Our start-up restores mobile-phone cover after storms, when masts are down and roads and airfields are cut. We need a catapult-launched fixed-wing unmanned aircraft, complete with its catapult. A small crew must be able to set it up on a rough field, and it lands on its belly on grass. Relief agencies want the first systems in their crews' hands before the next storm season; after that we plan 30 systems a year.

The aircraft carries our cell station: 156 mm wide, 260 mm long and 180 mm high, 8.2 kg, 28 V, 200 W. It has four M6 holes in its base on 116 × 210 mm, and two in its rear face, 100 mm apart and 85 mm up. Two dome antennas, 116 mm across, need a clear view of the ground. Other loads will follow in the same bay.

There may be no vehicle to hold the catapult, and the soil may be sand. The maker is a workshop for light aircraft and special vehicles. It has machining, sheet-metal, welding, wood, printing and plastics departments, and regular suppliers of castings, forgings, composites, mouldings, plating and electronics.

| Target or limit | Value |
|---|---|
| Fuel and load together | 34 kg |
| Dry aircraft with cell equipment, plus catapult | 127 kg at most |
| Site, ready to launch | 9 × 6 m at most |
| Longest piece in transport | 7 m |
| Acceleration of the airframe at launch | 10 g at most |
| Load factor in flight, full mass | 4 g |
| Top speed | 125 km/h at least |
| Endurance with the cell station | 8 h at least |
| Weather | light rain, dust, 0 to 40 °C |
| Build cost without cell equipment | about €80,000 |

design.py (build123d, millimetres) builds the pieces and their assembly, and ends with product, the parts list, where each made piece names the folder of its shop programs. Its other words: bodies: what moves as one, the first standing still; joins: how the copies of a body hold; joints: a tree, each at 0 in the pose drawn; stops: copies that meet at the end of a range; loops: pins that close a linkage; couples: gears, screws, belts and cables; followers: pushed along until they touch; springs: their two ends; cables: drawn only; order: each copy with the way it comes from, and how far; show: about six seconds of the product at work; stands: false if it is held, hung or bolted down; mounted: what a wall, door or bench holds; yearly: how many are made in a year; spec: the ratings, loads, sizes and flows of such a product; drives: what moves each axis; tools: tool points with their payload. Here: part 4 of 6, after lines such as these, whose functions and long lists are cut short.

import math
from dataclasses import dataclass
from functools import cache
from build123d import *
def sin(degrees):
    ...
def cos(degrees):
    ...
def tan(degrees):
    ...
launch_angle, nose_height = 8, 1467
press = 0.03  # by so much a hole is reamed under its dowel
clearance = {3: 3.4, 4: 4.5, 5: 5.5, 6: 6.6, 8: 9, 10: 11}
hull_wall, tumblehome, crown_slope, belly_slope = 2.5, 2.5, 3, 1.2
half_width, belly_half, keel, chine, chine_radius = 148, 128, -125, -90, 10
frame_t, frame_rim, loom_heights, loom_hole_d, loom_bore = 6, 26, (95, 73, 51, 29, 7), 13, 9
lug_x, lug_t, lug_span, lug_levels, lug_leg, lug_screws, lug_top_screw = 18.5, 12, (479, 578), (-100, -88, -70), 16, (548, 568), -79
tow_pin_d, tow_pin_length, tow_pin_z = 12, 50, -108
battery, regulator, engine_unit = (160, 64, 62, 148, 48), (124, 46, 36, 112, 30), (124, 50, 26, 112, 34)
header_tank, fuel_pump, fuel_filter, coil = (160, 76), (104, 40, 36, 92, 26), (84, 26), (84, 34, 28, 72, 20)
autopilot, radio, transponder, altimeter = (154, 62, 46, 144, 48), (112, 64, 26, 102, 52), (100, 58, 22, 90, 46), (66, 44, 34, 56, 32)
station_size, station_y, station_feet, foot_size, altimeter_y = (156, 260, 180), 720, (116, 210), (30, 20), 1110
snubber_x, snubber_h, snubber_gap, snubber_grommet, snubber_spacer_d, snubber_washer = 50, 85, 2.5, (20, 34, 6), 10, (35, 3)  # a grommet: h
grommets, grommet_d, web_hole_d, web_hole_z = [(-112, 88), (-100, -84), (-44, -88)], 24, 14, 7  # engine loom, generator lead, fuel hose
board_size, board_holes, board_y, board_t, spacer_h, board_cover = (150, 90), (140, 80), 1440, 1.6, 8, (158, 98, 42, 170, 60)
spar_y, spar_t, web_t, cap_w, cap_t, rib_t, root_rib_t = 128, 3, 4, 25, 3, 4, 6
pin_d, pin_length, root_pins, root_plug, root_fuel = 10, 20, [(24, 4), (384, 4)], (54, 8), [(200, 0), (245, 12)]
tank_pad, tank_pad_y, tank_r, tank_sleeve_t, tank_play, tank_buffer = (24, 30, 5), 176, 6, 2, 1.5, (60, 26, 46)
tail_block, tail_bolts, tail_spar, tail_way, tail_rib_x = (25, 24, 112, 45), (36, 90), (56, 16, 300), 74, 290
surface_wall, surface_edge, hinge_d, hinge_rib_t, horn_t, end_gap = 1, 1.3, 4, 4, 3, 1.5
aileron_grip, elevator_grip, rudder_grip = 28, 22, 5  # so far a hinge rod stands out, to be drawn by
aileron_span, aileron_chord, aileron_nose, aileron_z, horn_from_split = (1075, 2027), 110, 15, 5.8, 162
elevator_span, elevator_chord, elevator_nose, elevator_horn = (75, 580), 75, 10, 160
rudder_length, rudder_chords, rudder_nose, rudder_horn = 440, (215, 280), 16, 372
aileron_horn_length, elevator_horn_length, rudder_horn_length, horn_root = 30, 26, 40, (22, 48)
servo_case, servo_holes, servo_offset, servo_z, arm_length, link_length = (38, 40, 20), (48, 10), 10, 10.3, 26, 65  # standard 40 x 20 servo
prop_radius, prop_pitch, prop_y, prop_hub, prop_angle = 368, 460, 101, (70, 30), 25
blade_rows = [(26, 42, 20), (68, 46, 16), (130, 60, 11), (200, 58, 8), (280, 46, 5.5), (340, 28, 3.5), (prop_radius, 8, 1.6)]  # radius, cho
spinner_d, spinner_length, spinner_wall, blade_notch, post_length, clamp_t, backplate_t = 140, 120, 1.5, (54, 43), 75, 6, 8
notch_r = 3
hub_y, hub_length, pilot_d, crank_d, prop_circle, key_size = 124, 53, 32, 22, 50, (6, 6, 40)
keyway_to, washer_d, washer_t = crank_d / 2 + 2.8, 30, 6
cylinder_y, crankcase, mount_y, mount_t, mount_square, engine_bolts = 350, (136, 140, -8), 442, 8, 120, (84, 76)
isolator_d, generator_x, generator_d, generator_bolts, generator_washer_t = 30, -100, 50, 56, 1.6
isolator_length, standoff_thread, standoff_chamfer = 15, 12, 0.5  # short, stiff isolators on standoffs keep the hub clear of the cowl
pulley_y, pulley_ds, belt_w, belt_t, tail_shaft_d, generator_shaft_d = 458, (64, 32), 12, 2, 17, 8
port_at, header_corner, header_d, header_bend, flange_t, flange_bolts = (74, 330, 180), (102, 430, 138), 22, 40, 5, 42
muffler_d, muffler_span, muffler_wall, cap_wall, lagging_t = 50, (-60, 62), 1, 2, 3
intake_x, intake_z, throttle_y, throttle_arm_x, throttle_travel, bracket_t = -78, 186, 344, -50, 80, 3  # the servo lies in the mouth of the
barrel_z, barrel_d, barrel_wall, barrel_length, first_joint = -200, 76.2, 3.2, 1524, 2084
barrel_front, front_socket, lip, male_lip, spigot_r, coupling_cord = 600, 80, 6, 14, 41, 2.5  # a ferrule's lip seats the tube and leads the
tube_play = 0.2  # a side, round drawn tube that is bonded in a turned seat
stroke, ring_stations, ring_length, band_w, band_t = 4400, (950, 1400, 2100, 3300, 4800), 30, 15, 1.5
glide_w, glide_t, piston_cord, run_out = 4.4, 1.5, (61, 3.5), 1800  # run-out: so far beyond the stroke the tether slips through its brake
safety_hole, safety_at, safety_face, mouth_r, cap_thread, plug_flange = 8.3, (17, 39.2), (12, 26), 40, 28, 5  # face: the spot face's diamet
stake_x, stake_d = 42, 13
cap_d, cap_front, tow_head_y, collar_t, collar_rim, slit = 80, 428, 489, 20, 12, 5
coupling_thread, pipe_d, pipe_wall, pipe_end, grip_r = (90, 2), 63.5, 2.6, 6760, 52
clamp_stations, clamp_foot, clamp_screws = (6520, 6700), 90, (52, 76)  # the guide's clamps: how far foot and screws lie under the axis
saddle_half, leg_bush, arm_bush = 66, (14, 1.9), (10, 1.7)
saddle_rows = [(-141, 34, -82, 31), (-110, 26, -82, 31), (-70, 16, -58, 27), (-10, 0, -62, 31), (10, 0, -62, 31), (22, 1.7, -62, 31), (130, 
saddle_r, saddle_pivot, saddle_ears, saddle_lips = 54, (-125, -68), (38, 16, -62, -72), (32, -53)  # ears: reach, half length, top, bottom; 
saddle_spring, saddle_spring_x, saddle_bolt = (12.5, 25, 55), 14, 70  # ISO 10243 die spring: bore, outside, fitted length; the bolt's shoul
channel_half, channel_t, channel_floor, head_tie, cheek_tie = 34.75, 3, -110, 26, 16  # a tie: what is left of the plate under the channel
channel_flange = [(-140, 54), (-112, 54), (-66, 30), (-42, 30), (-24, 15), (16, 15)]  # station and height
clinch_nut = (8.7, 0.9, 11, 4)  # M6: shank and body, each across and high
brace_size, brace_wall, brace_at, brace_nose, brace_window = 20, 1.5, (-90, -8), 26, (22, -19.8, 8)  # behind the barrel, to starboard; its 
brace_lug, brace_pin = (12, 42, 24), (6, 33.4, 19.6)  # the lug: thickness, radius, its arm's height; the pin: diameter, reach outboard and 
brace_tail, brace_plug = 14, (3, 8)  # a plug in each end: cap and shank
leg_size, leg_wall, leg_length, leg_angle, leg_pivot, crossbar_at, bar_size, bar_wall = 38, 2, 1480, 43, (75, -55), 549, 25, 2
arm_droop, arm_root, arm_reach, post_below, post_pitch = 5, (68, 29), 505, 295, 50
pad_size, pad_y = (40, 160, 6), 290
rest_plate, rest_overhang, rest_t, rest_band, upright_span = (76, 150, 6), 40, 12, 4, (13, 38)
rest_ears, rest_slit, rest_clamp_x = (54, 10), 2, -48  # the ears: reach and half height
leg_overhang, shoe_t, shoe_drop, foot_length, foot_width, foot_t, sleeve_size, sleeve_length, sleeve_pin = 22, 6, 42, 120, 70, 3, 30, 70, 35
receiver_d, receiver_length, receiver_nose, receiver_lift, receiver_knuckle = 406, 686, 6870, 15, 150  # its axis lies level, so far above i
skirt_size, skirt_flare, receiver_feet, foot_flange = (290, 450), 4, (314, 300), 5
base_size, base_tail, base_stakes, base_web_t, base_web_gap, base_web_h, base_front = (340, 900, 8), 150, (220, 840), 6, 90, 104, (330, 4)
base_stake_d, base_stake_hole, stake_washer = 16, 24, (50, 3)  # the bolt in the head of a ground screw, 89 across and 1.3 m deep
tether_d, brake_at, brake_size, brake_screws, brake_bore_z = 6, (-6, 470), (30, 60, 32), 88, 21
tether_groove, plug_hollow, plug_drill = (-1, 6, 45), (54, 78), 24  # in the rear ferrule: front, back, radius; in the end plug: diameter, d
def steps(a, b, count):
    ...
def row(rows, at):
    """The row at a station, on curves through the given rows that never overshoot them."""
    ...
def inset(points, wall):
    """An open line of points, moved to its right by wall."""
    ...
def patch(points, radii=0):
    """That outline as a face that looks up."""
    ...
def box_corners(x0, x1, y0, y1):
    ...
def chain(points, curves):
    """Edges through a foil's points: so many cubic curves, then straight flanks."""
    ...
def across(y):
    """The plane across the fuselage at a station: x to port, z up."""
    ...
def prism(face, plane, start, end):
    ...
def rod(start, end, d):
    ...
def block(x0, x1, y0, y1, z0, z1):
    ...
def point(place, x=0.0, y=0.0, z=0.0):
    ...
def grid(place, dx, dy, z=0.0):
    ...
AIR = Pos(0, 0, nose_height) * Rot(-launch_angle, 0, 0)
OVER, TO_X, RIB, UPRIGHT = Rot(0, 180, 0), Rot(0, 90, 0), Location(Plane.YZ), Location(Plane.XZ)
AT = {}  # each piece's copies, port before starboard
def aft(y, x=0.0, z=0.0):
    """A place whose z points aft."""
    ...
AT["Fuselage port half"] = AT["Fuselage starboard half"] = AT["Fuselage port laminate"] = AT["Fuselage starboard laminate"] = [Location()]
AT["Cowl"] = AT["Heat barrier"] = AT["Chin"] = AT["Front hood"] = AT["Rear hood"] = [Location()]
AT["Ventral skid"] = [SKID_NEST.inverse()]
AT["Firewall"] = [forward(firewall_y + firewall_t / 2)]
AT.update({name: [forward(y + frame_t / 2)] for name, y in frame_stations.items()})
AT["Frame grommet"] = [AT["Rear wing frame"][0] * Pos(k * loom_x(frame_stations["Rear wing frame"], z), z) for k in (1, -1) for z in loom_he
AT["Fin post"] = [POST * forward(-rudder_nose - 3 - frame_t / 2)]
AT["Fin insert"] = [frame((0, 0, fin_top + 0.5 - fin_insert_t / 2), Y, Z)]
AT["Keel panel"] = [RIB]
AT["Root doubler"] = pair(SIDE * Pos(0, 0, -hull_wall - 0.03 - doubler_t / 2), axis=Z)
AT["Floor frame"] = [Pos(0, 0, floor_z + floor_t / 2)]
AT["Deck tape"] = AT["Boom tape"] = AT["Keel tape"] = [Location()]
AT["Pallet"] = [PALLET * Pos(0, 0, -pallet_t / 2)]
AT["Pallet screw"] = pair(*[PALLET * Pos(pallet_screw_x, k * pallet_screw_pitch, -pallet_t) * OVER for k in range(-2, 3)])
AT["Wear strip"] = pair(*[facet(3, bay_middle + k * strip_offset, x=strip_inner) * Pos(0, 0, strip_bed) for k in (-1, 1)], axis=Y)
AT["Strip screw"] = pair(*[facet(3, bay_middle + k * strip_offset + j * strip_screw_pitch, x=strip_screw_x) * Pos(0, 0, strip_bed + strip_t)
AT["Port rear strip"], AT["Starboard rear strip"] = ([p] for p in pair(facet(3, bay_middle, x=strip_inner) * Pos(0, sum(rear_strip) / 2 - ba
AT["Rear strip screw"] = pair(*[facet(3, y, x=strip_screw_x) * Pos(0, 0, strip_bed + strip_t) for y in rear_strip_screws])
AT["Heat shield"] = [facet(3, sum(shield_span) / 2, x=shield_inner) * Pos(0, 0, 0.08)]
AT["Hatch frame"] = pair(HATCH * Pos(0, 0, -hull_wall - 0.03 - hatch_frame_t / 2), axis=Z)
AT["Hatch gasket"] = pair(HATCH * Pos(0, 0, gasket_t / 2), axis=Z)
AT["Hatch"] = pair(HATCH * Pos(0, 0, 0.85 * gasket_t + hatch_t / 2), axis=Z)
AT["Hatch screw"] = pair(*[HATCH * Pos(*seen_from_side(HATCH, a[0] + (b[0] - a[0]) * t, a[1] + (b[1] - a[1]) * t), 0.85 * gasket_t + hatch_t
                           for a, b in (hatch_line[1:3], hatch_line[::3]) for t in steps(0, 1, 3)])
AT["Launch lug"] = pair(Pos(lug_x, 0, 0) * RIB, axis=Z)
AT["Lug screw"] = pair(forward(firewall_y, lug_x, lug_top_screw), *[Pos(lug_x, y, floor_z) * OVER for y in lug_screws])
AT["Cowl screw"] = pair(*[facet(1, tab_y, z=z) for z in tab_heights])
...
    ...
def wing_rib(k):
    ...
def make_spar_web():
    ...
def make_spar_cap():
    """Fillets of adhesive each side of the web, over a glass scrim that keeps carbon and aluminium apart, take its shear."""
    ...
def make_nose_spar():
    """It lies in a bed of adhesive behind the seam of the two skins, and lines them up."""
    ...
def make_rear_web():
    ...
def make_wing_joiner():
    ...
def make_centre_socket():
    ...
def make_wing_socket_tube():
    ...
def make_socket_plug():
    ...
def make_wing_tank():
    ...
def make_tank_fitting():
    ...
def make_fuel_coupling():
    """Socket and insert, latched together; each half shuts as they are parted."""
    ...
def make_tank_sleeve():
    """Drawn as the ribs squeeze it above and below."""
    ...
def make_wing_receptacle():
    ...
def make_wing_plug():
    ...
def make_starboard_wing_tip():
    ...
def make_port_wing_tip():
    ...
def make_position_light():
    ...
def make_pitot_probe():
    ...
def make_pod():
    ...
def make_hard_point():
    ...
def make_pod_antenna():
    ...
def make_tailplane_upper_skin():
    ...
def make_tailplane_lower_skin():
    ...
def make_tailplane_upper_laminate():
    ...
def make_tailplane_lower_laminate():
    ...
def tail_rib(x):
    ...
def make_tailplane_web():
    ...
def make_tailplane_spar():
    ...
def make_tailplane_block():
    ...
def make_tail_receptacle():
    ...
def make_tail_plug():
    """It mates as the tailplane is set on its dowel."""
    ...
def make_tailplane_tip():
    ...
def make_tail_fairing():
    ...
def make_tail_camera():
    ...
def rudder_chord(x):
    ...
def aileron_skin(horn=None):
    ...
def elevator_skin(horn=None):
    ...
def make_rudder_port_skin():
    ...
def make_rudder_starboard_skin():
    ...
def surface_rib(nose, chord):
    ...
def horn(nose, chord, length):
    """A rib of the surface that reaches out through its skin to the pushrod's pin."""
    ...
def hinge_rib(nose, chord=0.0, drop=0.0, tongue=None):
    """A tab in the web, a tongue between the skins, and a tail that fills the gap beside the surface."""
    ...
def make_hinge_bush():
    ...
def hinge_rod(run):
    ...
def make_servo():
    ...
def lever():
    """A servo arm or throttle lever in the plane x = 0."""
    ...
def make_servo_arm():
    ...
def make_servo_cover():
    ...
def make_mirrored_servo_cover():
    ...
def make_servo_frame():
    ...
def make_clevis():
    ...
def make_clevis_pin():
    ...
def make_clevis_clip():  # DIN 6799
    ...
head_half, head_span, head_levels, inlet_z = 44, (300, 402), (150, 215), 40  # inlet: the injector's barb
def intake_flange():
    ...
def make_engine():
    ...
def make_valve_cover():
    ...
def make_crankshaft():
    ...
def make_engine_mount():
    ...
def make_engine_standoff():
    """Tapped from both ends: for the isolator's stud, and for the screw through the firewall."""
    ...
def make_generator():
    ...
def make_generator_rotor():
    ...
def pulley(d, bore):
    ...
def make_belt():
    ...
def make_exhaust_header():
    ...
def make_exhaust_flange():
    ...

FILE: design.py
def make_muffler_cap():
    return tube(muffler_d - 2 * muffler_wall - 0.2, (muffler_d - header_d) / 2 - muffler_wall - 0.2, -cap_wall / 2, cap_wall / 2)


def make_throttle_body():
    shaft = throttle_y - manifold_back
    with BuildPart() as part:
        with BuildSketch():
            add(intake_flange())
        extrude(amount=5)
        turn([(0, 0), (17, 0), (17, 36), (16, 36), (16, 48), (0, 48)])
        add(rod((throttle_arm_x - intake_x - 3.4, 0, shaft), (-21, 0, shaft), 13))
        drill([Location()], 26, 50)
        drill([Pos(0, 0, shaft) * TO_X], 6.06, 40)
        drill(on("Throttle body", AT["Throttle body screw"]), clearance[5], 6)
    return part.part


def make_throttle_butterfly():
    middle = intake_x - throttle_arm_x
    with BuildPart() as part:
        add([lever(), rod((middle - 20, 0, 0), (0, 0, 0), 6), rod((-3.3, 0, 0), (2.6, 0, 0), 8)])
        with Locations(Pos(middle, 0, 0) * SHUT.inverse() * UPRIGHT):
            Cylinder(12.8, 1.2)
    return part.part


def make_air_filter():
    with BuildPart() as part:
        turn([(16, 0), (19, 0), (19, 14), (27, 14), (27, 19), (23, 58), (20, 62), (0, 62), (0, 58), (16, 58)])
        with Locations((0, 0, 38)), PolarLocations(26, 24):
            Box(8, 2, 36, mode=Mode.SUBTRACT)
    return part.part


def make_throttle_bracket():
    screws = spots("Throttle bracket", AT["Bracket screw"])
    with BuildPart() as part:
        with BuildSketch(mid(bracket_t)):
            add(patch([(-30, 16), (-30, -16), (screws[0][0] - 9, screws[0][1] - 7), (30, screws[0][1] - 7), (30, 16)], 4))
            Rectangle(servo_case[1] + 0.6, servo_case[2] + 0.6, mode=Mode.SUBTRACT)
        extrude(amount=bracket_t)
        drill(on("Throttle bracket", AT["Bracket screw"]), clearance[4], 5)
        drill(on("Throttle bracket", AT["Throttle servo screw"]), 3, 8)
    return part.part


def make_spark_plug():
    with BuildPart() as part:
        turn([(0, -12), (5, -12), (5, 0), (7, 0), (7, 14), (5, 14), (5, 22), (8, 22), (8, 46), (0, 46)], [0] * 8 + [4, 0])
        with BuildSketch(Plane.XY.offset(4)):
            RegularPolygon(8, 6, major_radius=False)
        extrude(amount=8)
    return part.part


def make_injector():
    with BuildPart() as part:
        turn([(0, -11), (5, -11), (5, 0), (8, 0), (8, 24), (4.5, 27), (4.5, inlet_z + 4), (0, inlet_z + 4)])
        add(rod((0, 0, inlet_z), (0, 14, inlet_z), 6))
        with Locations((0, 9, 14)):
            Box(10, 12, 9)
    return part.part


def blade_section(r, chord, thick):
    """A blade's foil at a radius, set to the propeller's pitch."""
    angle = min(math.degrees(math.atan(prop_pitch / (2 * math.pi * r))), 12 + r / 4)
    back = [(0.45, 0), (0.45, 0.5), (0.25, 0.62), (0.1, 0.6), (-0.1, 0.58), (-0.35, 0.3), (-0.55, 0.03)]
    face = [(-0.55, -0.03), (-0.35, -0.2), (-0.1, -0.38), (0.1, -0.4), (0.25, -0.42), (0.45, -0.4), (0.45, 0)]
    back, face = ([(u * chord, v * thick) for u, v in side] for side in (back, face))
    return Plane.YZ.offset(r) * Rot(0, 0, angle) * Wire(chain(back + face[:1], 2) + chain(face, 2))


def make_propeller():
    blade = Solid.make_loft([blade_section(*row(blade_rows, r)) for r in (blade_rows[0][0], 45, 68, 100, 140, 200, 260, 310, 345, prop_radius)])
    with BuildPart() as part:
        Cylinder(prop_hub[0] / 2, prop_hub[1])
        add([blade, Rot(0, 0, 180) * blade])
        drill([Location()], pilot_d + 0.05, prop_hub[1])
        drill(on("Propeller", AT["Propeller screw"]), 5.2, 2 * prop_hub[1])
    return part.part


def make_propeller_hub():
    bore, flange = crank_d / 2 + 0.01, prop_hub[0] / 2
    with BuildPart() as part:
        turn([(bore, -hub_length), (19, -hub_length), (20, 1 - hub_length), (20, -12), (flange, -12), (flange, 0),
              (pilot_d / 2, 0), (pilot_d / 2, pilot_length - 1), (pilot_d / 2 - 1, pilot_length), (bore, pilot_length)])
        cut(block(0, keyway_to, -key_size[0] / 2, key_size[0] / 2, -hub_length, pilot_length))
        drill([Pos(p.position.X, p.position.Y, -6) for p in on("Propeller hub", AT["Propeller screw"])], 5, 7)
    return part.part


def make_backplate():
    r = spinner_d / 2 - spinner_wall - 0.25
    with BuildPart() as part:
        turn([(pilot_d / 2 + 0.03, -backplate_t), (r, -backplate_t), (r, -2), (r - 0.4, 0), (pilot_d / 2 + 0.03, 0)])
        drill(on("Backplate", AT["Propeller screw"]), clearance[5], 60)
        tap(on("Backplate", AT["Rim screw"]), 3, 9)
    return part.part


def make_clamp_plate():
    with BuildPart() as part:
        Cylinder(prop_hub[0] / 2, clamp_t)
        drill(on("Clamp plate", AT["Propeller screw"]), clearance[5], 10)
        drill([Location()], 5, clamp_t)
    return part.part


def spinner_profile(wall):
    """From the flat at the tip to the rim: a nose curve that runs out nearly parallel."""
    r, length = spinner_d / 2, spinner_length - spinner_wall
    tip, *rest, rim = inset([(7, -spinner_wall), (0.5 * r, 8), (r - 1, 0.45 * length), (r, length)], -wall)
    return [(tip.X, wall - spinner_wall), *(tuple(p)[:2] for p in rest), (rim.X, length)]


def make_spinner():
    outer, inner = spinner_profile(0), spinner_profile(spinner_wall)
    width, tall = blade_notch
    with BuildPart() as part:
        closing = [[outer[-1], inner[-1]], [outer[0], (2.75, outer[0][1]), (2.75, 0), inner[0]]]
        revolve(Plane.XZ * Face(Wire(chain(outer, 1) + chain(inner, 1) + [e for line in closing for e in chain(line, 0)])), Axis.Z)
        cut(prism(patch(box_corners(-width / 2, width / 2, outer[-1][1] - tall, 2 * spinner_length), notch_r), Plane.YZ, -spinner_d, spinner_d))
        drill(on("Spinner", AT["Rim screw"]), clearance[3], 4)  # these screws take the hand starter's torque to the backplate
    return part.part


# ---------------------------------------------------------------- launcher
barrel_r, bore_r, socket_r, thread_r = barrel_d / 2, barrel_bore / 2, barrel_d / 2 + tube_play, coupling_thread[0] / 2
ferrule_r, front_r, pipe_seat, ferrule_back = 44, 42, pipe_d / 2 + tube_play, -lip - 45
land_r, band_r = bore_r - 0.6, bore_r - 0.25 - band_t

def make_barrel():
    return tube(barrel_d, barrel_wall, 0, barrel_length - male_lip - lip)


def make_front_barrel():
    return tube(barrel_d, barrel_wall, 0, first_joint - lip - barrel_front)


def socket_ferrule(mouth):
    """A socket for the barrel's rear end, and a grip; mouth runs from the rear face in to the lip, whose cone ends at the barrel's bore.
    The two corners that meet the saddle are rounded."""
    with BuildPart() as part:
        turn([(socket_r + 1, ferrule_back), (ferrule_r, ferrule_back), (ferrule_r, -18), (grip_r, -10), (grip_r, 31), (grip_r - 1, 32), *mouth,
              (bore_r, -lip), (socket_r, -lip), (socket_r, ferrule_back + 1)], [0, 3, 0, 8] + [0] * (len(mouth) + 5))
    return part.part


def make_female_ferrule():
    return socket_ferrule([(thread_r, 32), (thread_r, 17), (thread_r + 0.5, 17), (thread_r + 0.5, 12), (spigot_r + 0.7, 12), (spigot_r, 10), (spigot_r, 0), (bore_r + 0.5, 0)])


def make_rear_ferrule():
    pin, (d, level) = on("Rear ferrule", AT["Safety pin"])[0], safety_face
    front, back, floor = tether_groove
    with BuildPart() as part:
        add(socket_ferrule([(mouth_r + 1, 32), (mouth_r, 31), (mouth_r, 0), (bore_r + lip * tan(15), 0)]))
        revolve(Plane.XZ * patch(box_corners(floor, grip_r + 1, front, back)), Axis.Z, mode=Mode.SUBTRACT)  # the tether's eye lies here, out of the saddle's reach
        cut(rod(point(pin, 0, 0, level), point(pin, 0, 0, grip_r), d))
        drill([pin], safety_hole, grip_r)
    return part.part


def make_male_ferrule():
    """The spigot with its O-ring groove, the thread with its relief, and a grip."""
    r, floor, front, back = spigot_r - 0.03, spigot_r - 0.8 * coupling_cord, coupling_groove - 1.7, coupling_groove + 1.7
    with BuildPart() as part:
        turn([(bore_r + 0.5, 0), (r - 0.5, 0), (r, 0.5), (r, front), (floor, front), (floor, back), (r, back), (r, 13), (thread_r - 1.5, 13), (thread_r, 14.5), (thread_r, 29), (thread_r - 1.5, 29),
              (thread_r - 1.5, 34), (grip_r - 1, 34), (grip_r, 35), (grip_r, 50), (ferrule_r, 58), (ferrule_r, 69), (ferrule_r - 1, 70), (socket_r + 1, 70), (socket_r, 69), (socket_r, male_lip),
              (bore_r, male_lip)])
    return part.part


def make_stop_collar():
    """The barrel rests against it, and the safety pin lies in its groove."""
    r, floor, front, back = mouth_r - 0.2, safety_at[1] - safety_hole / 2, safety_at[0] - safety_hole / 2, safety_at[0] + safety_hole / 2
    with BuildPart() as part:
        turn([(pipe_seat, 1), (r - 1, 1), (r, 2), (r, front), (floor, front), (floor, back), (r, back), (r, 32),
              (grip_r - 1, 32), (grip_r, 33), (grip_r, 50), (ferrule_r, 58), (ferrule_r, 69), (ferrule_r - 1, 70), (pipe_seat + 1, 70), (pipe_seat, 69)])
    return part.part


def make_guide_tube():
    return tube(pipe_d, pipe_wall, 0, pipe_end - guide_front)


plug_length = barrel_front - plug_y - 1


def make_front_ferrule():
    front, r = barrel_front - plug_y - plug_flange, pipe_d / 2 + 0.05
    back = front + front_socket
    with BuildPart() as part:
        turn([(r + 1, 0), (front_r, 0), (front_r, back - 1), (front_r - 1, back), (socket_r + 1, back), (socket_r, back - 1), (socket_r, front), (r, front), (r, 1)])
    return part.part


def make_end_plug():
    r, hollow, floor = pipe_d / 2, plug_hollow[0] / 2, plug_length - plug_hollow[1]
    with BuildPart() as part:
        turn([(0, -45), (7, -45), (8, -44), (8, -24), (6.5, -24), (6.5, 0.5 - collar_t), (19.5, 0.5 - collar_t), (20, 1 - collar_t), (20, 0), (front_r, 0), (front_r, plug_flange),
              (r, plug_flange), (r, plug_length - 1), (r - 1, plug_length), (hollow, plug_length), (hollow, floor + 5), (plug_drill / 2, floor), (0, floor - 0.3 * plug_drill)])
    return part.part


def band_groove(middle):
    half = band_w / 2 + 0.1
    return [(land_r, middle - half), (band_r, middle - half), (band_r, middle + half), (land_r, middle + half)]


def make_piston_head():
    """It stands on the guide tube's front end, and the air passes through it."""
    spigot, floor, bore = pipe_d / 2 - pipe_wall - tube_play, piston_cord[0] / 2, 22
    with BuildPart() as part:
        turn([(bore, -40), (spigot - 1, -40), (spigot, -39), (spigot, 0), (land_r, 0), *band_groove(ring_length / 2 - 2),
              (land_r, seal_at - 2.3), (floor, seal_at - 2.3), (floor, seal_at + 2.3), (land_r, seal_at + 2.3), (land_r, 42), (land_r - 2, 45), (bore, 45)])
    return part.part


def make_guide_ring():
    with BuildPart() as part:
        turn([(pipe_seat, 0), (land_r - 1, 0), (land_r, 2), *band_groove(ring_length / 2), (land_r, ring_length), (pipe_seat, ring_length)])
    return part.part


def make_guide_band():
    return tube(2 * (band_r + band_t), band_t, -band_w / 2, band_w / 2)


def make_glide_ring():
    """The O-ring under it presses it on the bore; its chamfers ride over the barrel's joints."""
    half = glide_w / 2
    with BuildPart() as part:
        turn([(bore_r - glide_t, -half), (bore_r - 0.4, -half), (bore_r, 1.2 - half), (bore_r, half - 1.2), (bore_r - 0.4, half), (bore_r - glide_t, half)])
    return part.part


def make_nose_cap():
    length = tow_head_y - cap_front
    with BuildPart() as part:
        turn([(0, 0), (cap_d / 2, 0), (cap_d / 2, length), (0, length)], [0, 0, 14, 0])
        tap([OVER], 16, cap_thread)
    return part.part


def make_tow_head():
    """A ring on the end plug, with a horn that reaches up between the hooks."""
    half, neck, top = lug_x - lug_t / 2 - 0.5, keel - 2 - barrel_z, tow_pin_z - barrel_z + 11
    flank = [(30, 24), (half, neck), (half, top)]
    with BuildPart() as part:
        with BuildSketch(mid(collar_t)):
            Circle(front_r)
            add(patch(flank + [(-x, z) for x, z in flank[::-1]], [0, 10, 3, 3, 10, 0]))
        extrude(amount=collar_t)
        drill([Location()], 40.3, collar_t)
        drill(on("Tow head", AT["Tow pin"]), tow_pin_d - press, tow_pin_length)
    return part.part


def make_safety_pin():
    with BuildPart() as part:
        turn([(0, -52), (3, -52), (4, -50), (4, safety_face[1] + 0.1), (5.5, safety_face[1] + 0.1), (5.5, 45), (8, 45), (8, 56), (4, 60), (0, 60)])
        with Locations((0, 0, 68)):
            Torus(14, 1.5, rotation=(90, 0, 0))
    return part.part


def make_rest_collar():
    """A thin band round the barrel with the two uprights of the tail rest; a screw across its slit, to starboard, draws it tight."""
    screw, (inner, outer), (reach, half) = on("Rest collar", AT["Rest clamp screw"]), upright_span, rest_ears
    with BuildPart() as part:
        with BuildSketch(mid(rest_t)):
            Circle(barrel_r + rest_band)
            for k in (-1, 1):
                add(patch(box_corners(k * inner, k * outer, 0, rest_top), 1))
            add(patch(box_corners(-reach, 0, -half, half), 2))
            add(patch(box_corners(-reach - 1, 0, -rest_slit / 2, rest_slit / 2)), mode=Mode.SUBTRACT)
            Circle(barrel_r + 0.025, mode=Mode.SUBTRACT)
        extrude(amount=rest_t)
        drill(screw, 6, 2 * half + 1)
        drill(screw, clearance[6], half)
        tap([Pos(k * upright_x, rest_top) * UPRIGHT.inverse() for k in (-1, 1)], 6, 16)
    return part.part


def clamp_outline():
    """A ring with ears above for its clamp screw, and a foot between the base's webs."""
    with BuildSketch() as sketch:
        Circle(pipe_d / 2 + collar_rim)
        add(patch(box_corners(-clamp_half, clamp_half, 0, -clamp_at - 9), 3))
        add(patch([(clamp_half, 0), (base_web_gap / 2, 20), (base_web_gap / 2, clamp_foot), (-base_web_gap / 2, clamp_foot), (-base_web_gap / 2, 20), (-clamp_half, 0)], [0, 6, 3, 3, 6, 0]))
    return sketch.face()


def make_guide_clamp():
    screw = on("Guide clamp", AT["Clamp screw"][:1])
    with BuildPart() as part:
        extrude(mid(collar_t) * clamp_outline(), collar_t)
        drill([Location()], pipe_d + 0.05, collar_t)
        cut(block(-slit / 2, slit / 2, -100, 0, -collar_t, collar_t))
        drill(screw, 8, 2 * clamp_half + 1)
        drill(screw, clearance[8], clamp_half)
        tap([p * Pos(0, 0, -base_web_t) for p in on("Guide clamp", named_places("Web screw", 1, 2, 5, 6))], 10, 22)
    return part.part


def both_sides(half, radii):
    """The face whose port half has these corners and radii."""
    return patch([*half, *[(-x, y) for x, y in half[::-1]]], [*radii, *radii[::-1]])


def make_bipod_head():
    """A fork that the barrel's couplings pass, with a horn for each wing post's arm. The saddle lies in its notch, the shoe's ears under two lips."""
    (x, y), (reach, level), (lip_x, lip_z), (ear_x, _, ear_z, _) = leg_pivot, spots("Bipod head", AT["Arm screw"])[1], saddle_lips, saddle_ears
    seat, (width, floor, top) = channel_half + 0.25, brace_window
    with BuildPart() as part:
        with BuildSketch(mid(collar_t)):
            add(both_sides([(seat, channel_floor), (seat, channel_floor + 9), (ear_x + 1.5, channel_floor + 13), (ear_x + 1.5, ear_z), (lip_x, ear_z), (lip_x, lip_z), (saddle_half, lip_z + 23),
                            (saddle_half, arm_root[1] + 12), (reach + 12, level + 12), (reach + 12, level - 14), (x + 16, y - 14), (seat + 19, channel_floor - head_tie)],
                           [5, 2, 2, 1, 1, 2, 20, 4, 6, 10, 14, 14]))
            add(patch(box_corners(brace_at[0] - width / 2, brace_at[0] + width / 2, floor, top), 2), mode=Mode.SUBTRACT)
        extrude(amount=collar_t)
        drill([Pos(k * x, y) for k in (-1, 1)], 10, collar_t)
        drill(on("Bipod head", AT["Arm screw"]), 6, 2 * bar_size)
        drill(on("Bipod head", AT["Saddle screw"]), clearance[6], head_tie + 1)
    return part.part


def make_saddle_shoe():
    """The barrel slides on its waxed crest, and each coupling presses it down by the ramp on its tail."""
    def section(y, gap, under, half):
        floor = -barrel_r / cos(launch_angle) - y * tan(launch_angle) - gap
        rim = floor + saddle_r - math.sqrt(saddle_r ** 2 - half ** 2)
        return across(y) * Wire([Edge.make_three_point_arc((-half, rim), (0, floor), (half, rim)), *chain([(half, rim), (half, under), (-half, under), (-half, rim)], 0)])
    reach, half, top, bottom = saddle_ears
    with BuildPart() as part:
        add(Solid.make_loft([section(*r) for r in saddle_rows], ruled=True))
        add(block(-reach, reach, -half, half, bottom, top))
        drill(on("Saddle shoe", AT["Saddle spring"]), saddle_spring[1] + 1.5, saddle_spring[2])
        drill(on("Saddle shoe", AT["Saddle bolt"]), 8.4, saddle_bolt)
    return part.part


def make_saddle_channel():
    (front, tall), back = channel_flange[0], channel_flange[-1][0]
    with BuildPart() as part:
        with BuildSketch(across(back)):
            add(both_sides([(channel_half, 0), (channel_half, tall), (channel_half - channel_t, tall), (channel_half - channel_t, channel_t)], [2 * channel_t, 0, 0, channel_t]))
        extrude(amount=back - front)
        with BuildSketch(Plane.YZ):
            add(patch([(front, 0), *channel_flange, (back, 0)], [0, *[channel_t] * len(channel_flange), 0]))
        extrude(amount=channel_half + 1, both=True, mode=Mode.INTERSECT)
        drill(on("Saddle channel", AT["Saddle clinch nut"]), clinch_nut[0], channel_t + 1)
        drill(on("Saddle channel", AT["Saddle bolt"]), 8.2, saddle_bolt)
    return part.part


def make_saddle_clinch_nut():
    """It takes the saddle's screw, and centres a spring."""
    shank, deep, body, tall = clinch_nut
    with BuildPart() as part:
        turn([(3, -deep), (shank / 2, -deep), (shank / 2, 0), (body / 2, 0), (body / 2, tall), (3, tall)])
    return part.part


def make_bipod_brace():
    screw = on("Bipod brace", AT["Brace screw"])[0]
    with BuildPart() as part:
        add(square_tube(brace_size, brace_wall, Plane.XZ, -brace_end, brace_nose))
        drill(on("Bipod brace", [brace_stop, brace_lock]), 6.2, brace_size)
        drill([screw], clearance[6], 2 * brace_wall)
        drill([screw * Pos(0, 0, brace_size - brace_wall)], clearance[10], 2 * brace_wall)
    return part.part


def make_brace_plug():
    (cap, shank), bore = brace_plug, brace_size - 2 * brace_wall
    with BuildPart() as part:
        with BuildSketch():
            RectangleRounded(brace_size, brace_size, brace_wall)
        extrude(amount=cap)
        fillet(part.edges().group_by(Axis.Z)[-1], 1)
        with BuildSketch():
            RectangleRounded(bore, bore, 1)
        extrude(amount=-shank)
    return part.part


def make_brace_lug():
    """A ring on the guide tube, which the brace pulls against the stop collar."""
    (t, r, tall), (x, z) = brace_lug, brace_at
    with BuildPart() as part:
        with BuildSketch(mid(t)):
            Circle(r)
            add(patch(box_corners(x + brace_size / 2, 0, z - tall / 2, z + tall / 2), 2))
            Circle(pipe_seat, mode=Mode.SUBTRACT)
        extrude(amount=t)
        tap([on("Brace lug", AT["Brace screw"])[0] * Pos(0, 0, -brace_wall)], 6, 13)
    return part.part


def make_brace_pin():
    r, length = brace_pin[0] / 2, sum(brace_pin[1:])
    with BuildPart() as part:
        turn([(0, -length), (r - 1, -length), (r, 2 - length), (r, 0), (5, 0), (5, 12), (7, 12), (7, 20), (3, 23), (0, 23)])
    return part.part

def make_leg():
    with BuildPart() as part:
        add(square_tube(leg_size, leg_wall, Plane.YZ, -leg_overhang, leg_length + leg_size))
        split(bisect_by=Plane((leg_length, 0, 0), z_dir=(cos(leg_angle), sin(leg_angle), 0)), keep=Keep.BOTTOM)
        drill([Location()], leg_bush[0] + 0.2, leg_size)
        drill([Pos(crossbar_at, 0)], 8.2, leg_size)
    return part.part


def make_leg_shoe():
    half = leg_size / 2 - 1
    with BuildPart() as part:
        with BuildSketch(mid(shoe_t)):
            add(wrap((0, 0, 15), (half, shoe_drop - 24, 6), (half, shoe_drop + 25, 6), (-half, shoe_drop + 25, 6), (-half, shoe_drop - 24, 6)))
        extrude(amount=shoe_t)
        drill([Location()], 8.2, shoe_t)
    return part.part


def make_bipod_cheek():
    """Its lips hold the saddle's channel down."""
    (x, y), seat, roof, lip_x = leg_pivot, channel_half + 0.5, channel_floor + channel_flange[2][1] + 0.4, channel_half - channel_t - 1
    with BuildPart() as part:
        with BuildSketch(mid(cheek_t)):
            add(both_sides([(seat, channel_floor - 0.4), (seat, roof), (lip_x, roof), (lip_x, roof + 16), (x - 14, y + 15), (x + 15, y + 15), (x + 15, y - 14), (seat + 14, channel_floor - cheek_tie)],
                           [5, 0.5, 1, 4, 10, 14, 14, 14]))
        extrude(amount=cheek_t)
        drill([Pos(k * x, y) for k in (-1, 1)], 10.2, cheek_t)
    return part.part


foot_tall = foot_pin_z + 14


def make_foot():
    """An angle that is staked to the ground; the bipod tips on its bolt."""
    outer = [(0, foot_tall), (0, 0), (foot_width, 0)]
    with BuildPart() as part:
        with BuildSketch(Plane.YZ):
            add(patch(outer + [tuple(p)[:2] for p in inset(outer, -foot_t)[::-1]], [0, 2 * foot_t, 0, 0, foot_t, 0]))
        extrude(amount=foot_length / 2, both=True)
        drill([Pos(0, 0, foot_pin_z) * UPRIGHT], 8.1, 2 * foot_t)
        drill(on("Foot", AT["Foot stake"][:2]), stake_d, 2 * foot_t)
    return part.part


def make_crossbar():
    with BuildPart() as part:
        add(square_tube(bar_size, bar_wall, Plane.YZ, 1, crossbar_x + 16))
        drill([Pos(x, 0, bar_size / 2) for x in strap_holes], clearance[6], 2 * bar_wall)
        drill([Pos(x, 0, -bar_size / 2) for x in strap_holes], clearance[10], 2 * bar_wall)
        drill([Pos(crossbar_x, 0)], 8.2, bar_size)
    return part.part


def make_crossbar_strap():
    with BuildPart() as part:
        add(plate(2 * strap_holes[1] + 24, bar_size, cheek_t, 6))
        drill([Pos(k * x, 0) for x in strap_holes for k in (-1, 1)], 6, cheek_t)
    return part.part


def make_support_arm():
    with BuildPart() as part:
        add(square_tube(bar_size, bar_wall, Plane.YZ, 0, arm_reach))
        drill([Pos(x, -bar_size / 2) * UPRIGHT for x in arm_holes], clearance[6], 2 * bar_wall)
        drill([Pos(x, bar_size / 2) * UPRIGHT for x in arm_holes], arm_bush[0] + 0.2, 2 * bar_wall)
    return part.part


sleeve_span = (sleeve_pin + 15 - sleeve_length, sleeve_pin + 15)


def make_post_sleeve():
    with BuildPart() as part:
        add(square_tube(sleeve_size, bar_wall, Plane.XY, *sleeve_span))
        drill([Pos(0, 0, sleeve_pin) * UPRIGHT], 6.2, sleeve_size)
    return part.part


def make_wing_post():
    with BuildPart() as part:
        add(square_tube(bar_size, bar_wall, Plane.XY, -post_below, post_above + bar_size))
        split(bisect_by=Plane(on("Wing post", [PAD])[0]), keep=Keep.BOTTOM)
        drill([Pos(0, 0, sleeve_pin + k * post_pitch) * UPRIGHT for k in range(-6, 3)], 6.2, bar_size)
    return part.part


def make_rest_plate():
    with BuildPart() as part:
        add(plate(*rest_plate, 10))
        countersink(on("Rest plate", AT["Rest screw"]), 6)
    return part.part


def make_base_plate():
    """It is clamped on four ground screws, which take the recoil and its tipping moment. Between the webs it is the floor of the tether's trough."""
    inner, outer, end = base_web_gap / 2 + base_web_t + 12, skirt_size[0] / 2 - 6, base_stakes[1] / 2 - 40
    with BuildPart() as part:
        add(plate(*base_size, 20))
        with BuildSketch():
            for k in (-1, 1):
                add(patch(box_corners(k * inner, k * outer, -end, end), 25))
        extrude(amount=base_size[2], both=True, mode=Mode.SUBTRACT)
        drill(on("Base plate", AT["Base screw"] + AT["Brake screw"]), 8, 2 * base_size[2])
        drill(on("Base plate", AT["Stake washer"]), base_stake_hole, 2 * base_size[2])
    return part.part


def make_base_web():
    """It runs the length of the base, and reaches forward and up, round the receiver's end, to the guide's clamps."""
    top = [spots("Base web", [Pos(0, y, barrel_z - clamp_screws[0] + 18)])[0] for y in (clamp_stations[0] - 22, clamp_stations[1] + 22)]
    toe, tail, back = web_toe.Y, web_toe.Y + base_size[1], skirt_size[1] / 2
    with BuildPart() as part:
        with BuildSketch(mid(base_web_t)):
            add(patch([(toe, 0), (tail, 0), (tail, 30), (back, base_web_h), (toe, base_web_h), *top[::-1], tuple(web_chin)[1:]], [0, 0, 10, 100, 160, 20, 10, 10]))
            with Locations(*[(y, base_web_h / 2 + 4) for y in steps(70 - back, back - 20, 4)]):
                Circle(26, mode=Mode.SUBTRACT)
        extrude(amount=base_web_t)
        drill(on("Base web", port("Web screw")), clearance[10], base_web_t + 1)
    return part.part


def make_base_front():
    """It ties the webs into a channel; the tether leaves under it."""
    return plate(base_web_gap - 0.2, *base_front, 3)


def make_base_stake():
    """The ISO 4017 bolt that clamps the base on a ground screw's head, flush with the turf; what lies in the ground is not drawn"""
    with BuildPart() as part:
        with BuildSketch():
            RegularPolygon(12, 6, major_radius=False)
        extrude(amount=10)
        Cylinder(base_stake_d / 2, stake_washer[1] + base_size[2], align=HANGING)
    return part.part


def stake(d, through):
    """Head and shank down to the turf; what is driven into the ground is not drawn"""
    with BuildPart() as part:
        turn([(0, -through), (d / 2, -through), (d / 2, 0), (d, 0), (d, 0.4 * d), (0.8 * d, 0.6 * d), (0, 0.6 * d)])
    return part.part


def make_rope_brake():
    with BuildPart() as part:
        with BuildSketch():
            SlotCenterToCenter(brake_screws, brake_size[0] - 4, rotation=90)
        extrude(amount=foot_flange)
        with BuildSketch():
            RectangleRounded(*brake_size[:2], 4)
        extrude(amount=brake_size[2])
        Cylinder(12, brake_size[2] + 14, align=STANDING)
        drill([Pos(0, 0, brake_bore_z) * UPRIGHT], tether_d + 0.5, brake_size[1])
        drill(on("Rope brake", AT["Brake screw"]), clearance[8], foot_flange + 1)
    return part.part


def make_air_receiver():
    r, half, (width, length) = receiver_d / 2, receiver_length / 2, skirt_size
    spout, ports = BASE.inverse() * on_barrel(receiver_nose), on("Air receiver", receiver_ports)

    def vessel(wall):
        outline = patch([(0, wall - half), (r - wall, wall - half), (r - wall, half - wall), (0, half - wall)], [0, receiver_knuckle - wall, receiver_knuckle - wall, 0])
        return aft(0, 0, receiver_z) * Solid.revolve(Plane.XZ * outline, 360, Axis.Z)
    with BuildPart() as part:
        for wall, mode in ((0, Mode.ADD), (2, Mode.SUBTRACT)):
            with BuildSketch():
                RectangleRounded(width - 2 * wall, length - 2 * wall, 40 - wall)
            extrude(amount=receiver_z - 40, taper=skirt_flare, mode=mode)
        for k in (-1, 1):
            add(block(k * (receiver_feet[0] - 4) / 2 - 13, k * (receiver_feet[0] - 4) / 2 + 13, 45 - length / 2, length / 2 - 45, 0, foot_flange))
        cut(block(-base_web_gap / 2 - base_web_t - 7, base_web_gap / 2 + base_web_t + 7, -length, length, 0, base_web_h + 8))
        add([vessel(0), spout * rod((0, 0, 0), (0, 0, 34), 84), *[rod(p.position, point(p, 0, 0, -30), 30) for p in ports]])
        cut(vessel(4))
        drill([spout], 59.6, 36)
        drill(ports, 13.2, 32)
        drill(grid(Location(), *receiver_feet), clearance[8], foot_flange + 1)
    return part.part


def make_launch_valve():
    r, length = pipe_d / 2, receiver_nose - pipe_end
    with BuildPart() as part:
        turn([(r, -40), (42, -40), (42, -10), (38, -10), (38, 10), (50, 22), (50, length - 22), (40, length - 12), (40, length), (29.8, length), (29.8, length + 20), (25, length + 20), (25, 0), (r, 0)])
        add([rod((0, -44, length / 2), (0, -78, length / 2), 84), block(-18, 18, -122, -78, length / 2 - 22, length / 2 + 22)])
        add(rod((0, 44, 36), (0, 72, 36), 22))  # exhaust: shut, the valve vents guide and barrel
    return part.part


def small_valve(profile):
    """A fitting with a G1/4 stem."""
    with BuildPart() as part:
        turn([(0, -12), (6.6, -12), (6.6, 0), *profile, (0, profile[-1][1])])
        with BuildSketch():
            RegularPolygon(9.5, 6, major_radius=False)
        extrude(amount=8)
    return part.part


def make_relief_valve():
    return small_valve([(8, 0), (8, 44), (3, 46), (3, 54)])


def make_vent_valve():
    with BuildPart() as part:
        add(small_valve([(9, 0), (9, 20), (12, 24), (12, 48), (8, 52), (8, 62), (4, 64), (4, 82)]))
        add(rod((0, 0, 36), (0, 30, 36), 12))
    return part.part


def make_vent_handle():
    with BuildPart() as part:
        with BuildSketch(Plane.XZ), Locations((0, 96)):
            SlotOverall(76, 28)
        extrude(amount=9, both=True)
        fillet(part.edges().filter_by(Axis.Y, reverse=True), 5)
    return part.part


def make_pressure_gauge():
    with BuildPart() as part:
        add(small_valve([(6, 0), (6, 26)]))
        add(rod((-14, 0, 54), (14, 0, 54), 63))
        cut(rod((12, 0, 54), (14, 0, 54), 57))
    return part.part


# ---------------------------------------------------------------- pieces that share one of the builders above
def make_wing_rib_a():
    return wing_rib(0)


def make_wing_rib_b():
    return wing_rib(1)


def make_wing_rib_c():
    return wing_rib(2)


def make_wing_rib_d():
    return wing_rib(3)


def make_wing_rib_e():
    return wing_rib(4)


def make_wing_rib_f():
    return wing_rib(5)


def make_wing_rib_g():
    return wing_rib(6)


def make_wing_rib_h():
    return wing_rib(7)


def make_wing_rib_i():
    return wing_rib(8)


def make_tailplane_centre_rib():
    return tail_rib(centre_rib_x)


def make_tailplane_rib():
    return tail_rib(tail_rib_x)


def make_aileron_upper_skin():
    return aileron_skin()


def make_aileron_lower_skin_a():
    return aileron_skin(aileron_horn_x)


def make_aileron_lower_skin_b():
    return aileron_skin(-aileron_horn_x)


def make_elevator_upper_skin():
    return elevator_skin()


def make_port_elevator_lower_skin():
    return elevator_skin(-elevator_horn_x)


def make_starboard_elevator_lower_skin():
    return elevator_skin(elevator_horn_x)


def make_aileron_rib():
    return surface_rib(aileron_nose, aileron_chord)


def make_elevator_rib():
    return surface_rib(elevator_nose, elevator_chord)


def make_rudder_top_rib():
    return surface_rib(rudder_nose, rudder_chord(-rudder_length / 2))


def make_rudder_bottom_rib():
    return surface_rib(rudder_nose, rudder_chord(rudder_length / 2 - rib_t))


def make_aileron_horn():
    return horn(aileron_nose, aileron_chord, aileron_horn_length)


def make_elevator_horn():
    return horn(elevator_nose, elevator_chord, elevator_horn_length)


def make_rudder_horn():
    return horn(rudder_nose, rudder_chord(rudder_horn_x - horn_t / 2), rudder_horn_length)


def make_aileron_hinge_rib():
    return hinge_rib(aileron_nose, aileron_chord, aileron_z)


def make_elevator_hinge_rib():
    return hinge_rib(elevator_nose, elevator_chord)


def make_rudder_hinge_lug():
    return hinge_rib(rudder_nose, tongue=rudder_nose - hull_wall)


def make_aileron_hinge_rod():
    return hinge_rod(aileron_run + aileron_grip)


def make_elevator_hinge_rod():
    return hinge_rod(elevator_run + elevator_grip)


def make_rudder_hinge_rod():
    return hinge_rod(rudder_run + rudder_grip)


def make_crank_pulley():
    return pulley(pulley_ds[0], tail_shaft_d)


def make_generator_pulley():
    return pulley(pulley_ds[1], generator_shaft_d)


def make_muffler_shell():
    return tube(muffler_d, muffler_wall, (muffler_span[0] - muffler_span[1]) / 2, (muffler_span[1] - muffler_span[0]) / 2)


def make_hub_washer():
    return tube(washer_d, (washer_d - clearance[10]) / 2, 0, washer_t)


def make_heat_sleeve():
    return tube(muffler_d + 2 * lagging_t, lagging_t - 0.1, (muffler_span[0] - muffler_span[1]) / 2, (muffler_span[1] - muffler_span[0]) / 2)

def make_leg_bush():
    return tube(*leg_bush, -leg_room / 2, leg_room / 2)


def make_arm_bush():
    return tube(*arm_bush, bar_wall - bar_size, 0)


def make_tank_pad():
    return plate(*tank_pad, 3)


def make_pad_bar():
    return plate(*pad_size, 8)


def make_wing_pad():
    return plate(*pad_size, 8)


# ---------------------------------------------------------------- assembly
def copies(name, piece):
    return [AIR * place * piece for place in AT[name]]


if __name__ == "__main__":
    assembly = Compound(children=[
        *copies("Fuselage port half", make_fuselage_port_half()),  # Fuselage port half
        *copies("Fuselage starboard half", make_fuselage_starboard_half()),  # Fuselage starboard half
        *copies("Fuselage port laminate", make_fuselage_port_laminate()),  # Fuselage port laminate
        *copies("Fuselage starboard laminate", make_fuselage_starboard_laminate()),  # Fuselage starboard laminate
        *copies("Cowl", make_cowl()),  # Cowl
        *copies("Heat barrier", make_heat_barrier()),  # Heat barrier
        *copies("Chin", make_chin()),  # Chin
        *copies("Front hood", make_front_hood()),  # Front hood
        *copies("Rear hood", make_rear_hood()),  # Rear hood
        *copies("Ventral skid", make_ventral_skid()),  # Ventral skid
        *copies("Firewall", make_firewall()),  # Firewall
        *copies("Front wing frame", make_front_wing_frame()),  # Front wing frame
        *copies("Rear wing frame", make_rear_wing_frame()),  # Rear wing frame
        *copies("Frame grommet", make_grommet(loom_hole_d, frame_t, (loom_hole_d - loom_bore) / 2, lip=1)),  # Frame grommet
        *copies("Bay bulkhead", make_bay_bulkhead()),  # Bay bulkhead
        *copies("Boom frame", make_boom_frame()),  # Boom frame
        *copies("Tail frame", make_tail_frame()),  # Tail frame
        *copies("Fin post", make_fin_post()),  # Fin post
        *copies("Fin insert", make_fin_insert()),  # Fin insert
        *copies("Keel panel", make_keel_panel()),  # Keel panel
        *copies("Root doubler", make_root_doubler()),  # Root doubler
        *copies("Floor frame", make_floor_frame()),  # Floor frame
        *copies("Deck tape", make_deck_tape()),  # Deck tape
        *copies("Boom tape", make_boom_tape()),  # Boom tape
        *copies("Keel tape", make_keel_tape()),  # Keel tape
        *copies("Pallet", make_pallet()),  # Pallet
        *copies("Pallet screw", button_screw(5, 8)),  # Pallet screw
        *copies("Wear strip", make_wear_strip()),  # Wear strip
        *copies("Strip screw", sunk_screw(4, 12)),  # Strip screw
        *copies("Port rear strip", make_port_rear_strip()),  # Port rear strip
        *copies("Starboard rear strip", make_starboard_rear_strip()),  # Starboard rear strip
        *copies("Rear strip screw", sunk_screw(4, 12)),  # Rear strip screw
        *copies("Heat shield", make_heat_shield()),  # Heat shield
        *copies("Hatch frame", make_hatch_frame()),  # Hatch frame
        *copies("Hatch gasket", make_hatch_gasket()),  # Hatch gasket
        *copies("Hatch", make_hatch()),  # Hatch
        *copies("Hatch screw", button_screw(3, 8)),  # Hatch screw
        *copies("Launch lug", make_launch_lug()),  # Launch lug
        *copies("Lug screw", sunk_screw(6, 20)),  # Lug screw
        *copies("Cowl screw", tapping_screw(3.5, 13)),  # Cowl screw
        *copies("Chin screw", tapping_screw(3.5, 13)),  # Chin screw
        *copies("Nose screw", tapping_screw(3.5, 13)),  # Nose screw
        *copies("Hood screw", tapping_screw(3.5, 13)),  # Hood screw
        *copies("Switch nut", nut(10, 16, 5)),  # Switch nut
        *copies("Arming switch", make_arming_switch()),  # Arming switch
        *copies("Master switch", make_master_switch()),  # Master switch
        *copies("Vent fitting", make_vent_fitting()),  # Vent fitting
        *copies("Deck grommet", make_grommet(web_hole_d, hull_wall)),  # Deck grommet
        *copies("Fuel valve", make_fuel_valve()),  # Fuel valve
        *copies("Vent outlet", make_vent_outlet()),  # Vent outlet
        *copies("Fitting nut", nut(10, 16, 5)),  # Fitting nut
        *copies("Static port", make_static_port()),  # Static port
        *copies("Tail eye", make_tail_eye()),  # Tail eye
        *copies("Stub antenna", make_stub_antenna()),  # Stub antenna
        *copies("Antenna nut", nut(8, 13, 4)),  # Antenna nut
        *copies("Satellite antenna", make_satellite_antenna()),  # Satellite antenna
        *copies("Radio dipole", make_radio_dipole()),  # Radio dipole
        *copies("Battery", unit(battery, 4)),  # Battery
        *copies("Regulator", unit(regulator, 4, 15)),  # Regulator
        *copies("Engine controller", unit(engine_unit, 4)),  # Engine controller
        *copies("Fuel pump", unit(fuel_pump, 4)),  # Fuel pump
        *copies("Ignition coil", unit(coil, 4)),  # Ignition coil
        *copies("Autopilot", unit(autopilot, 3)),  # Autopilot
        *copies("Radio", unit(radio, 3, 13)),  # Radio
        *copies("Transponder", unit(transponder, 3)),  # Transponder
        *copies("Header tank", make_header_tank()),  # Header tank
        *copies("Fuel filter", make_fuel_filter()),  # Fuel filter
        *copies("Firewall screw", cap_screw(4, 8)),  # Firewall screw
        *copies("Filter screw", cap_screw(4, 8)),  # Filter screw
        *copies("Grommet", make_grommet()),  # Grommet
        *copies("Board spacer", hex_spacer(3, 5.5, spacer_h, 4, 6)),  # Board spacer
        *copies("Power board", make_power_board()),  # Power board
        *copies("Board screw", cap_screw(3, 6)),  # Board screw
        *copies("Board cover", make_board_cover()),  # Board cover
        *copies("Panel screw", cap_screw(3, 6)),  # Panel screw
        *copies("Payload isolator", isolator(*foot_size, 6, 10)),  # Payload isolator
        *copies("Payload screw", button_screw(6, 10)),  # Payload screw
        *copies("Base station", make_base_station()),  # Base station
        *copies("Snubber bar", make_snubber_bar()),  # Snubber bar
        *copies("Snubber frame", make_snubber_frame()),  # Snubber frame
        *copies("Snubber bar screw", button_screw(4, 16)),  # Snubber bar screw
        *copies("Snubber frame screw", button_screw(4, 12)),  # Snubber frame screw
        *copies("Snubber grommet", make_snubber_grommet()),  # Snubber grommet
        *copies("Snubber spacer", washer(6.4, snubber_spacer_d, snubber_length)),  # Snubber spacer
        *copies("Snubber washer", washer(6.4, *snubber_washer)),  # Snubber washer
        *copies("Snubber bolt", cap_screw(6, 40)),  # Snubber bolt
        *copies("Laser altimeter", unit(altimeter, 3)),  # Laser altimeter
        *copies("Altimeter screw", cap_screw(3, 6)),  # Altimeter screw
        *copies("Bay fan", make_bay_fan()),  # Bay fan
        *copies("Fan screw", cap_screw(4, 35)),  # Fan screw
        *copies("Port wing upper skin", make_port_wing_upper_skin()),  # Port wing upper skin
        *copies("Starboard wing upper skin", make_starboard_wing_upper_skin()),  # Starboard wing upper skin
        *copies("Port wing lower skin", make_port_wing_lower_skin()),  # Port wing lower skin
        *copies("Starboard wing lower skin", make_starboard_wing_lower_skin()),  # Starboard wing lower skin
        *copies("Port wing upper laminate", make_port_wing_upper_laminate()),  # Port wing upper laminate
        *copies("Starboard wing upper laminate", make_starboard_wing_upper_laminate()),  # Starboard wing upper laminate
        *copies("Port wing lower laminate", make_port_wing_lower_laminate()),  # Port wing lower laminate
        *copies("Starboard wing lower laminate", make_starboard_wing_lower_laminate()),  # Starboard wing lower laminate
        *copies("Port root rib", make_port_root_rib()),  # Port root rib
        *copies("Starboard root rib", make_starboard_root_rib()),  # Starboard root rib
        *copies("Wing rib A", make_wing_rib_a()),  # Wing rib A
        *copies("Wing rib B", make_wing_rib_b()),  # Wing rib B
        *copies("Wing rib C", make_wing_rib_c()),  # Wing rib C
        *copies("Wing rib D", make_wing_rib_d()),  # Wing rib D
        *copies("Wing rib E", make_wing_rib_e()),  # Wing rib E
        *copies("Wing rib F", make_wing_rib_f()),  # Wing rib F
        *copies("Wing rib G", make_wing_rib_g()),  # Wing rib G
        *copies("Wing rib H", make_wing_rib_h()),  # Wing rib H
        *copies("Wing rib I", make_wing_rib_i()),  # Wing rib I
        *copies("Spar web", make_spar_web()),  # Spar web
        *copies("Spar cap", make_spar_cap()),  # Spar cap
        *copies("Nose spar", make_nose_spar()),  # Nose spar
        *copies("Wing joiner", make_wing_joiner()),  # Wing joiner
        *copies("Centre socket", make_centre_socket()),  # Centre socket
        *copies("Wing socket tube", make_wing_socket_tube()),  # Wing socket tube
        *copies("Socket plug", make_socket_plug()),  # Socket plug
        *copies("Incidence pin", dowel(pin_d, pin_length)),  # Incidence pin
        *copies("Wing bolt", button_screw(6, 8)),  # Wing bolt
        *copies("Wing receptacle", make_wing_receptacle()),  # Wing receptacle
        *copies("Wing plug", make_wing_plug()),  # Wing plug
        *copies("Wing tank", make_wing_tank()),  # Wing tank
        *copies("Tank sleeve", make_tank_sleeve()),  # Tank sleeve
        *copies("Tank pad", make_tank_pad()),  # Tank pad
        *copies("Tank buffer", plate(*tank_buffer, 6)),  # Tank buffer
        *copies("Tank fitting", make_tank_fitting()),  # Tank fitting
        *copies("Fuel coupling", make_fuel_coupling()),  # Fuel coupling
        *copies("Port wing tip", make_port_wing_tip()),  # Port wing tip
        *copies("Starboard wing tip", make_starboard_wing_tip()),  # Starboard wing tip
        *copies("Tip screw", tapping_screw(3.5, 9.5)),  # Tip screw
        *copies("Position light", make_position_light()),  # Position light
        *copies("Light screw", tapping_screw(2.9, 13)),  # Light screw
        *copies("Pitot probe", make_pitot_probe()),  # Pitot probe
        *copies("Pod", make_pod()),  # Pod
        *copies("Hard point", make_hard_point()),  # Hard point
        *copies("Pod screw", cap_screw(5, 16)),  # Pod screw
        *copies("Pod antenna", make_pod_antenna()),  # Pod antenna
        *copies("Antenna screw", tapping_screw(3.5, 13)),  # Antenna screw
        *copies("Tailplane upper skin", make_tailplane_upper_skin()),  # Tailplane upper skin
        *copies("Tailplane lower skin", make_tailplane_lower_skin()),  # Tailplane lower skin
        *copies("Tailplane upper laminate", make_tailplane_upper_laminate()),  # Tailplane upper laminate
        *copies("Tailplane lower laminate", make_tailplane_lower_laminate()),  # Tailplane lower laminate
        *copies("Tailplane block", make_tailplane_block()),  # Tailplane block
        *copies("Tail fairing", make_tail_fairing()),  # Tail fairing
        *copies("Tailplane spar", make_tailplane_spar()),  # Tailplane spar
        *copies("Tailplane centre rib", make_tailplane_centre_rib()),  # Tailplane centre rib
        *copies("Tailplane rib", make_tailplane_rib()),  # Tailplane rib
        *copies("Tailplane tip", make_tailplane_tip()),  # Tailplane tip
        *copies("Tailplane tip screw", tapping_screw(2.9, 9.5)),  # Tailplane tip screw
        *copies("Tailplane bolt", cap_screw(6, 55)),  # Tailplane bolt
        *copies("Tailplane dowel", dowel(5, 16)),  # Tailplane dowel
        *copies("Tail receptacle", make_tail_receptacle()),  # Tail receptacle
        *copies("Tail plug", make_tail_plug()),  # Tail plug
        *copies("Fairing screw", cap_screw(4, 12)),  # Fairing screw
        *copies("Tail camera", make_tail_camera()),  # Tail camera
        *copies("Web grommet", make_grommet(web_hole_d, spar_t)),  # Web grommet
        *copies("Servo", make_servo()),  # Servo
        *copies("Servo arm", make_servo_arm()),  # Servo arm
        *copies("Servo cover", make_servo_cover()),  # Servo cover
        *copies("Mirrored servo cover", make_mirrored_servo_cover()),  # Mirrored servo cover
        *copies("Servo frame", make_servo_frame()),  # Servo frame
        *copies("Cover screw", button_screw(3, 6)),  # Cover screw
        *copies("Servo screw", tapping_screw(2.9, 9.5)),  # Servo screw
        *copies("Throttle servo screw", cap_screw(3, 6)),  # Throttle servo screw
        *copies("Pushrod", stud(3, link_length - 25)),  # Pushrod
        *copies("Clevis", make_clevis()),  # Clevis
        *copies("Pushrod nut", nut(3, 5.5, 2.4)),  # Pushrod nut
        *copies("Clevis pin", make_clevis_pin()),  # Clevis pin
        *copies("Clevis clip", make_clevis_clip()),  # Clevis clip
        *copies("Aileron upper skin", make_aileron_upper_skin()),  # Aileron upper skin
        *copies("Aileron lower skin A", make_aileron_lower_skin_a()),  # Aileron lower skin A

        *copies("Aileron lower skin B", make_aileron_lower_skin_b()),  # Aileron lower skin B
        *copies("Elevator upper skin", make_elevator_upper_skin()),  # Elevator upper skin
        *copies("Port elevator lower skin", make_port_elevator_lower_skin()),  # Port elevator lower skin
        *copies("Starboard elevator lower skin", make_starboard_elevator_lower_skin()),  # Starboard elevator lower skin
        *copies("Rudder port skin", make_rudder_port_skin()),  # Rudder port skin
        *copies("Rudder starboard skin", make_rudder_starboard_skin()),  # Rudder starboard skin
        *copies("Aileron rib", make_aileron_rib()),  # Aileron rib
        *copies("Elevator rib", make_elevator_rib()),  # Elevator rib
        *copies("Rudder top rib", make_rudder_top_rib()),  # Rudder top rib
        *copies("Rudder bottom rib", make_rudder_bottom_rib()),  # Rudder bottom rib
        *copies("Hinge bush", make_hinge_bush()),  # Hinge bush
        *copies("Aileron horn", make_aileron_horn()),  # Aileron horn
        *copies("Elevator horn", make_elevator_horn()),  # Elevator horn
        *copies("Rudder horn", make_rudder_horn()),  # Rudder horn
        *copies("Aileron hinge rib", make_aileron_hinge_rib()),  # Aileron hinge rib
        *copies("Elevator hinge rib", make_elevator_hinge_rib()),  # Elevator hinge rib
        *copies("Rudder hinge lug", make_rudder_hinge_lug()),  # Rudder hinge lug
        *copies("Aileron hinge rod", make_aileron_hinge_rod()),  # Aileron hinge rod
        *copies("Elevator hinge rod", make_elevator_hinge_rod()),  # Elevator hinge rod
        *copies("Rudder hinge rod", make_rudder_hinge_rod()),  # Rudder hinge rod
        *copies("Rear web", make_rear_web()),  # Rear web
        *copies("Tailplane web", make_tailplane_web()),  # Tailplane web
        *copies("Engine", make_engine()),  # Engine
        *copies("Valve cover", make_valve_cover()),  # Valve cover
        *copies("Exhaust header", make_exhaust_header()),  # Exhaust header
        *copies("Crankshaft", make_crankshaft()),  # Crankshaft
        *copies("Engine mount", make_engine_mount()),  # Engine mount
        *copies("Engine bolt", cap_screw(8, 20)),  # Engine bolt
        *copies("Engine isolator", isolator(isolator_d, isolator_length, 6, mount_t, two_studs=True)),  # Engine isolator
        *copies("Engine standoff", make_engine_standoff()),  # Engine standoff
        *copies("Isolator screw", cap_screw(6, 16)),  # Isolator screw
        *copies("Generator", make_generator()),  # Generator
        *copies("Generator rotor", make_generator_rotor()),  # Generator rotor
        *copies("Generator washer", tube(12, 3.85, 0, generator_washer_t)),  # Generator washer
        *copies("Generator screw", cap_screw(4, 16)),  # Generator screw
        *copies("Crank pulley", make_crank_pulley()),  # Crank pulley
        *copies("Generator pulley", make_generator_pulley()),  # Generator pulley
        *copies("Belt", make_belt()),  # Belt
        *copies("Pulley set screw", stud(4, 6)),  # Pulley set screw
        *copies("Exhaust flange", make_exhaust_flange()),  # Exhaust flange
        *copies("Exhaust screw", cap_screw(6, 16)),  # Exhaust screw
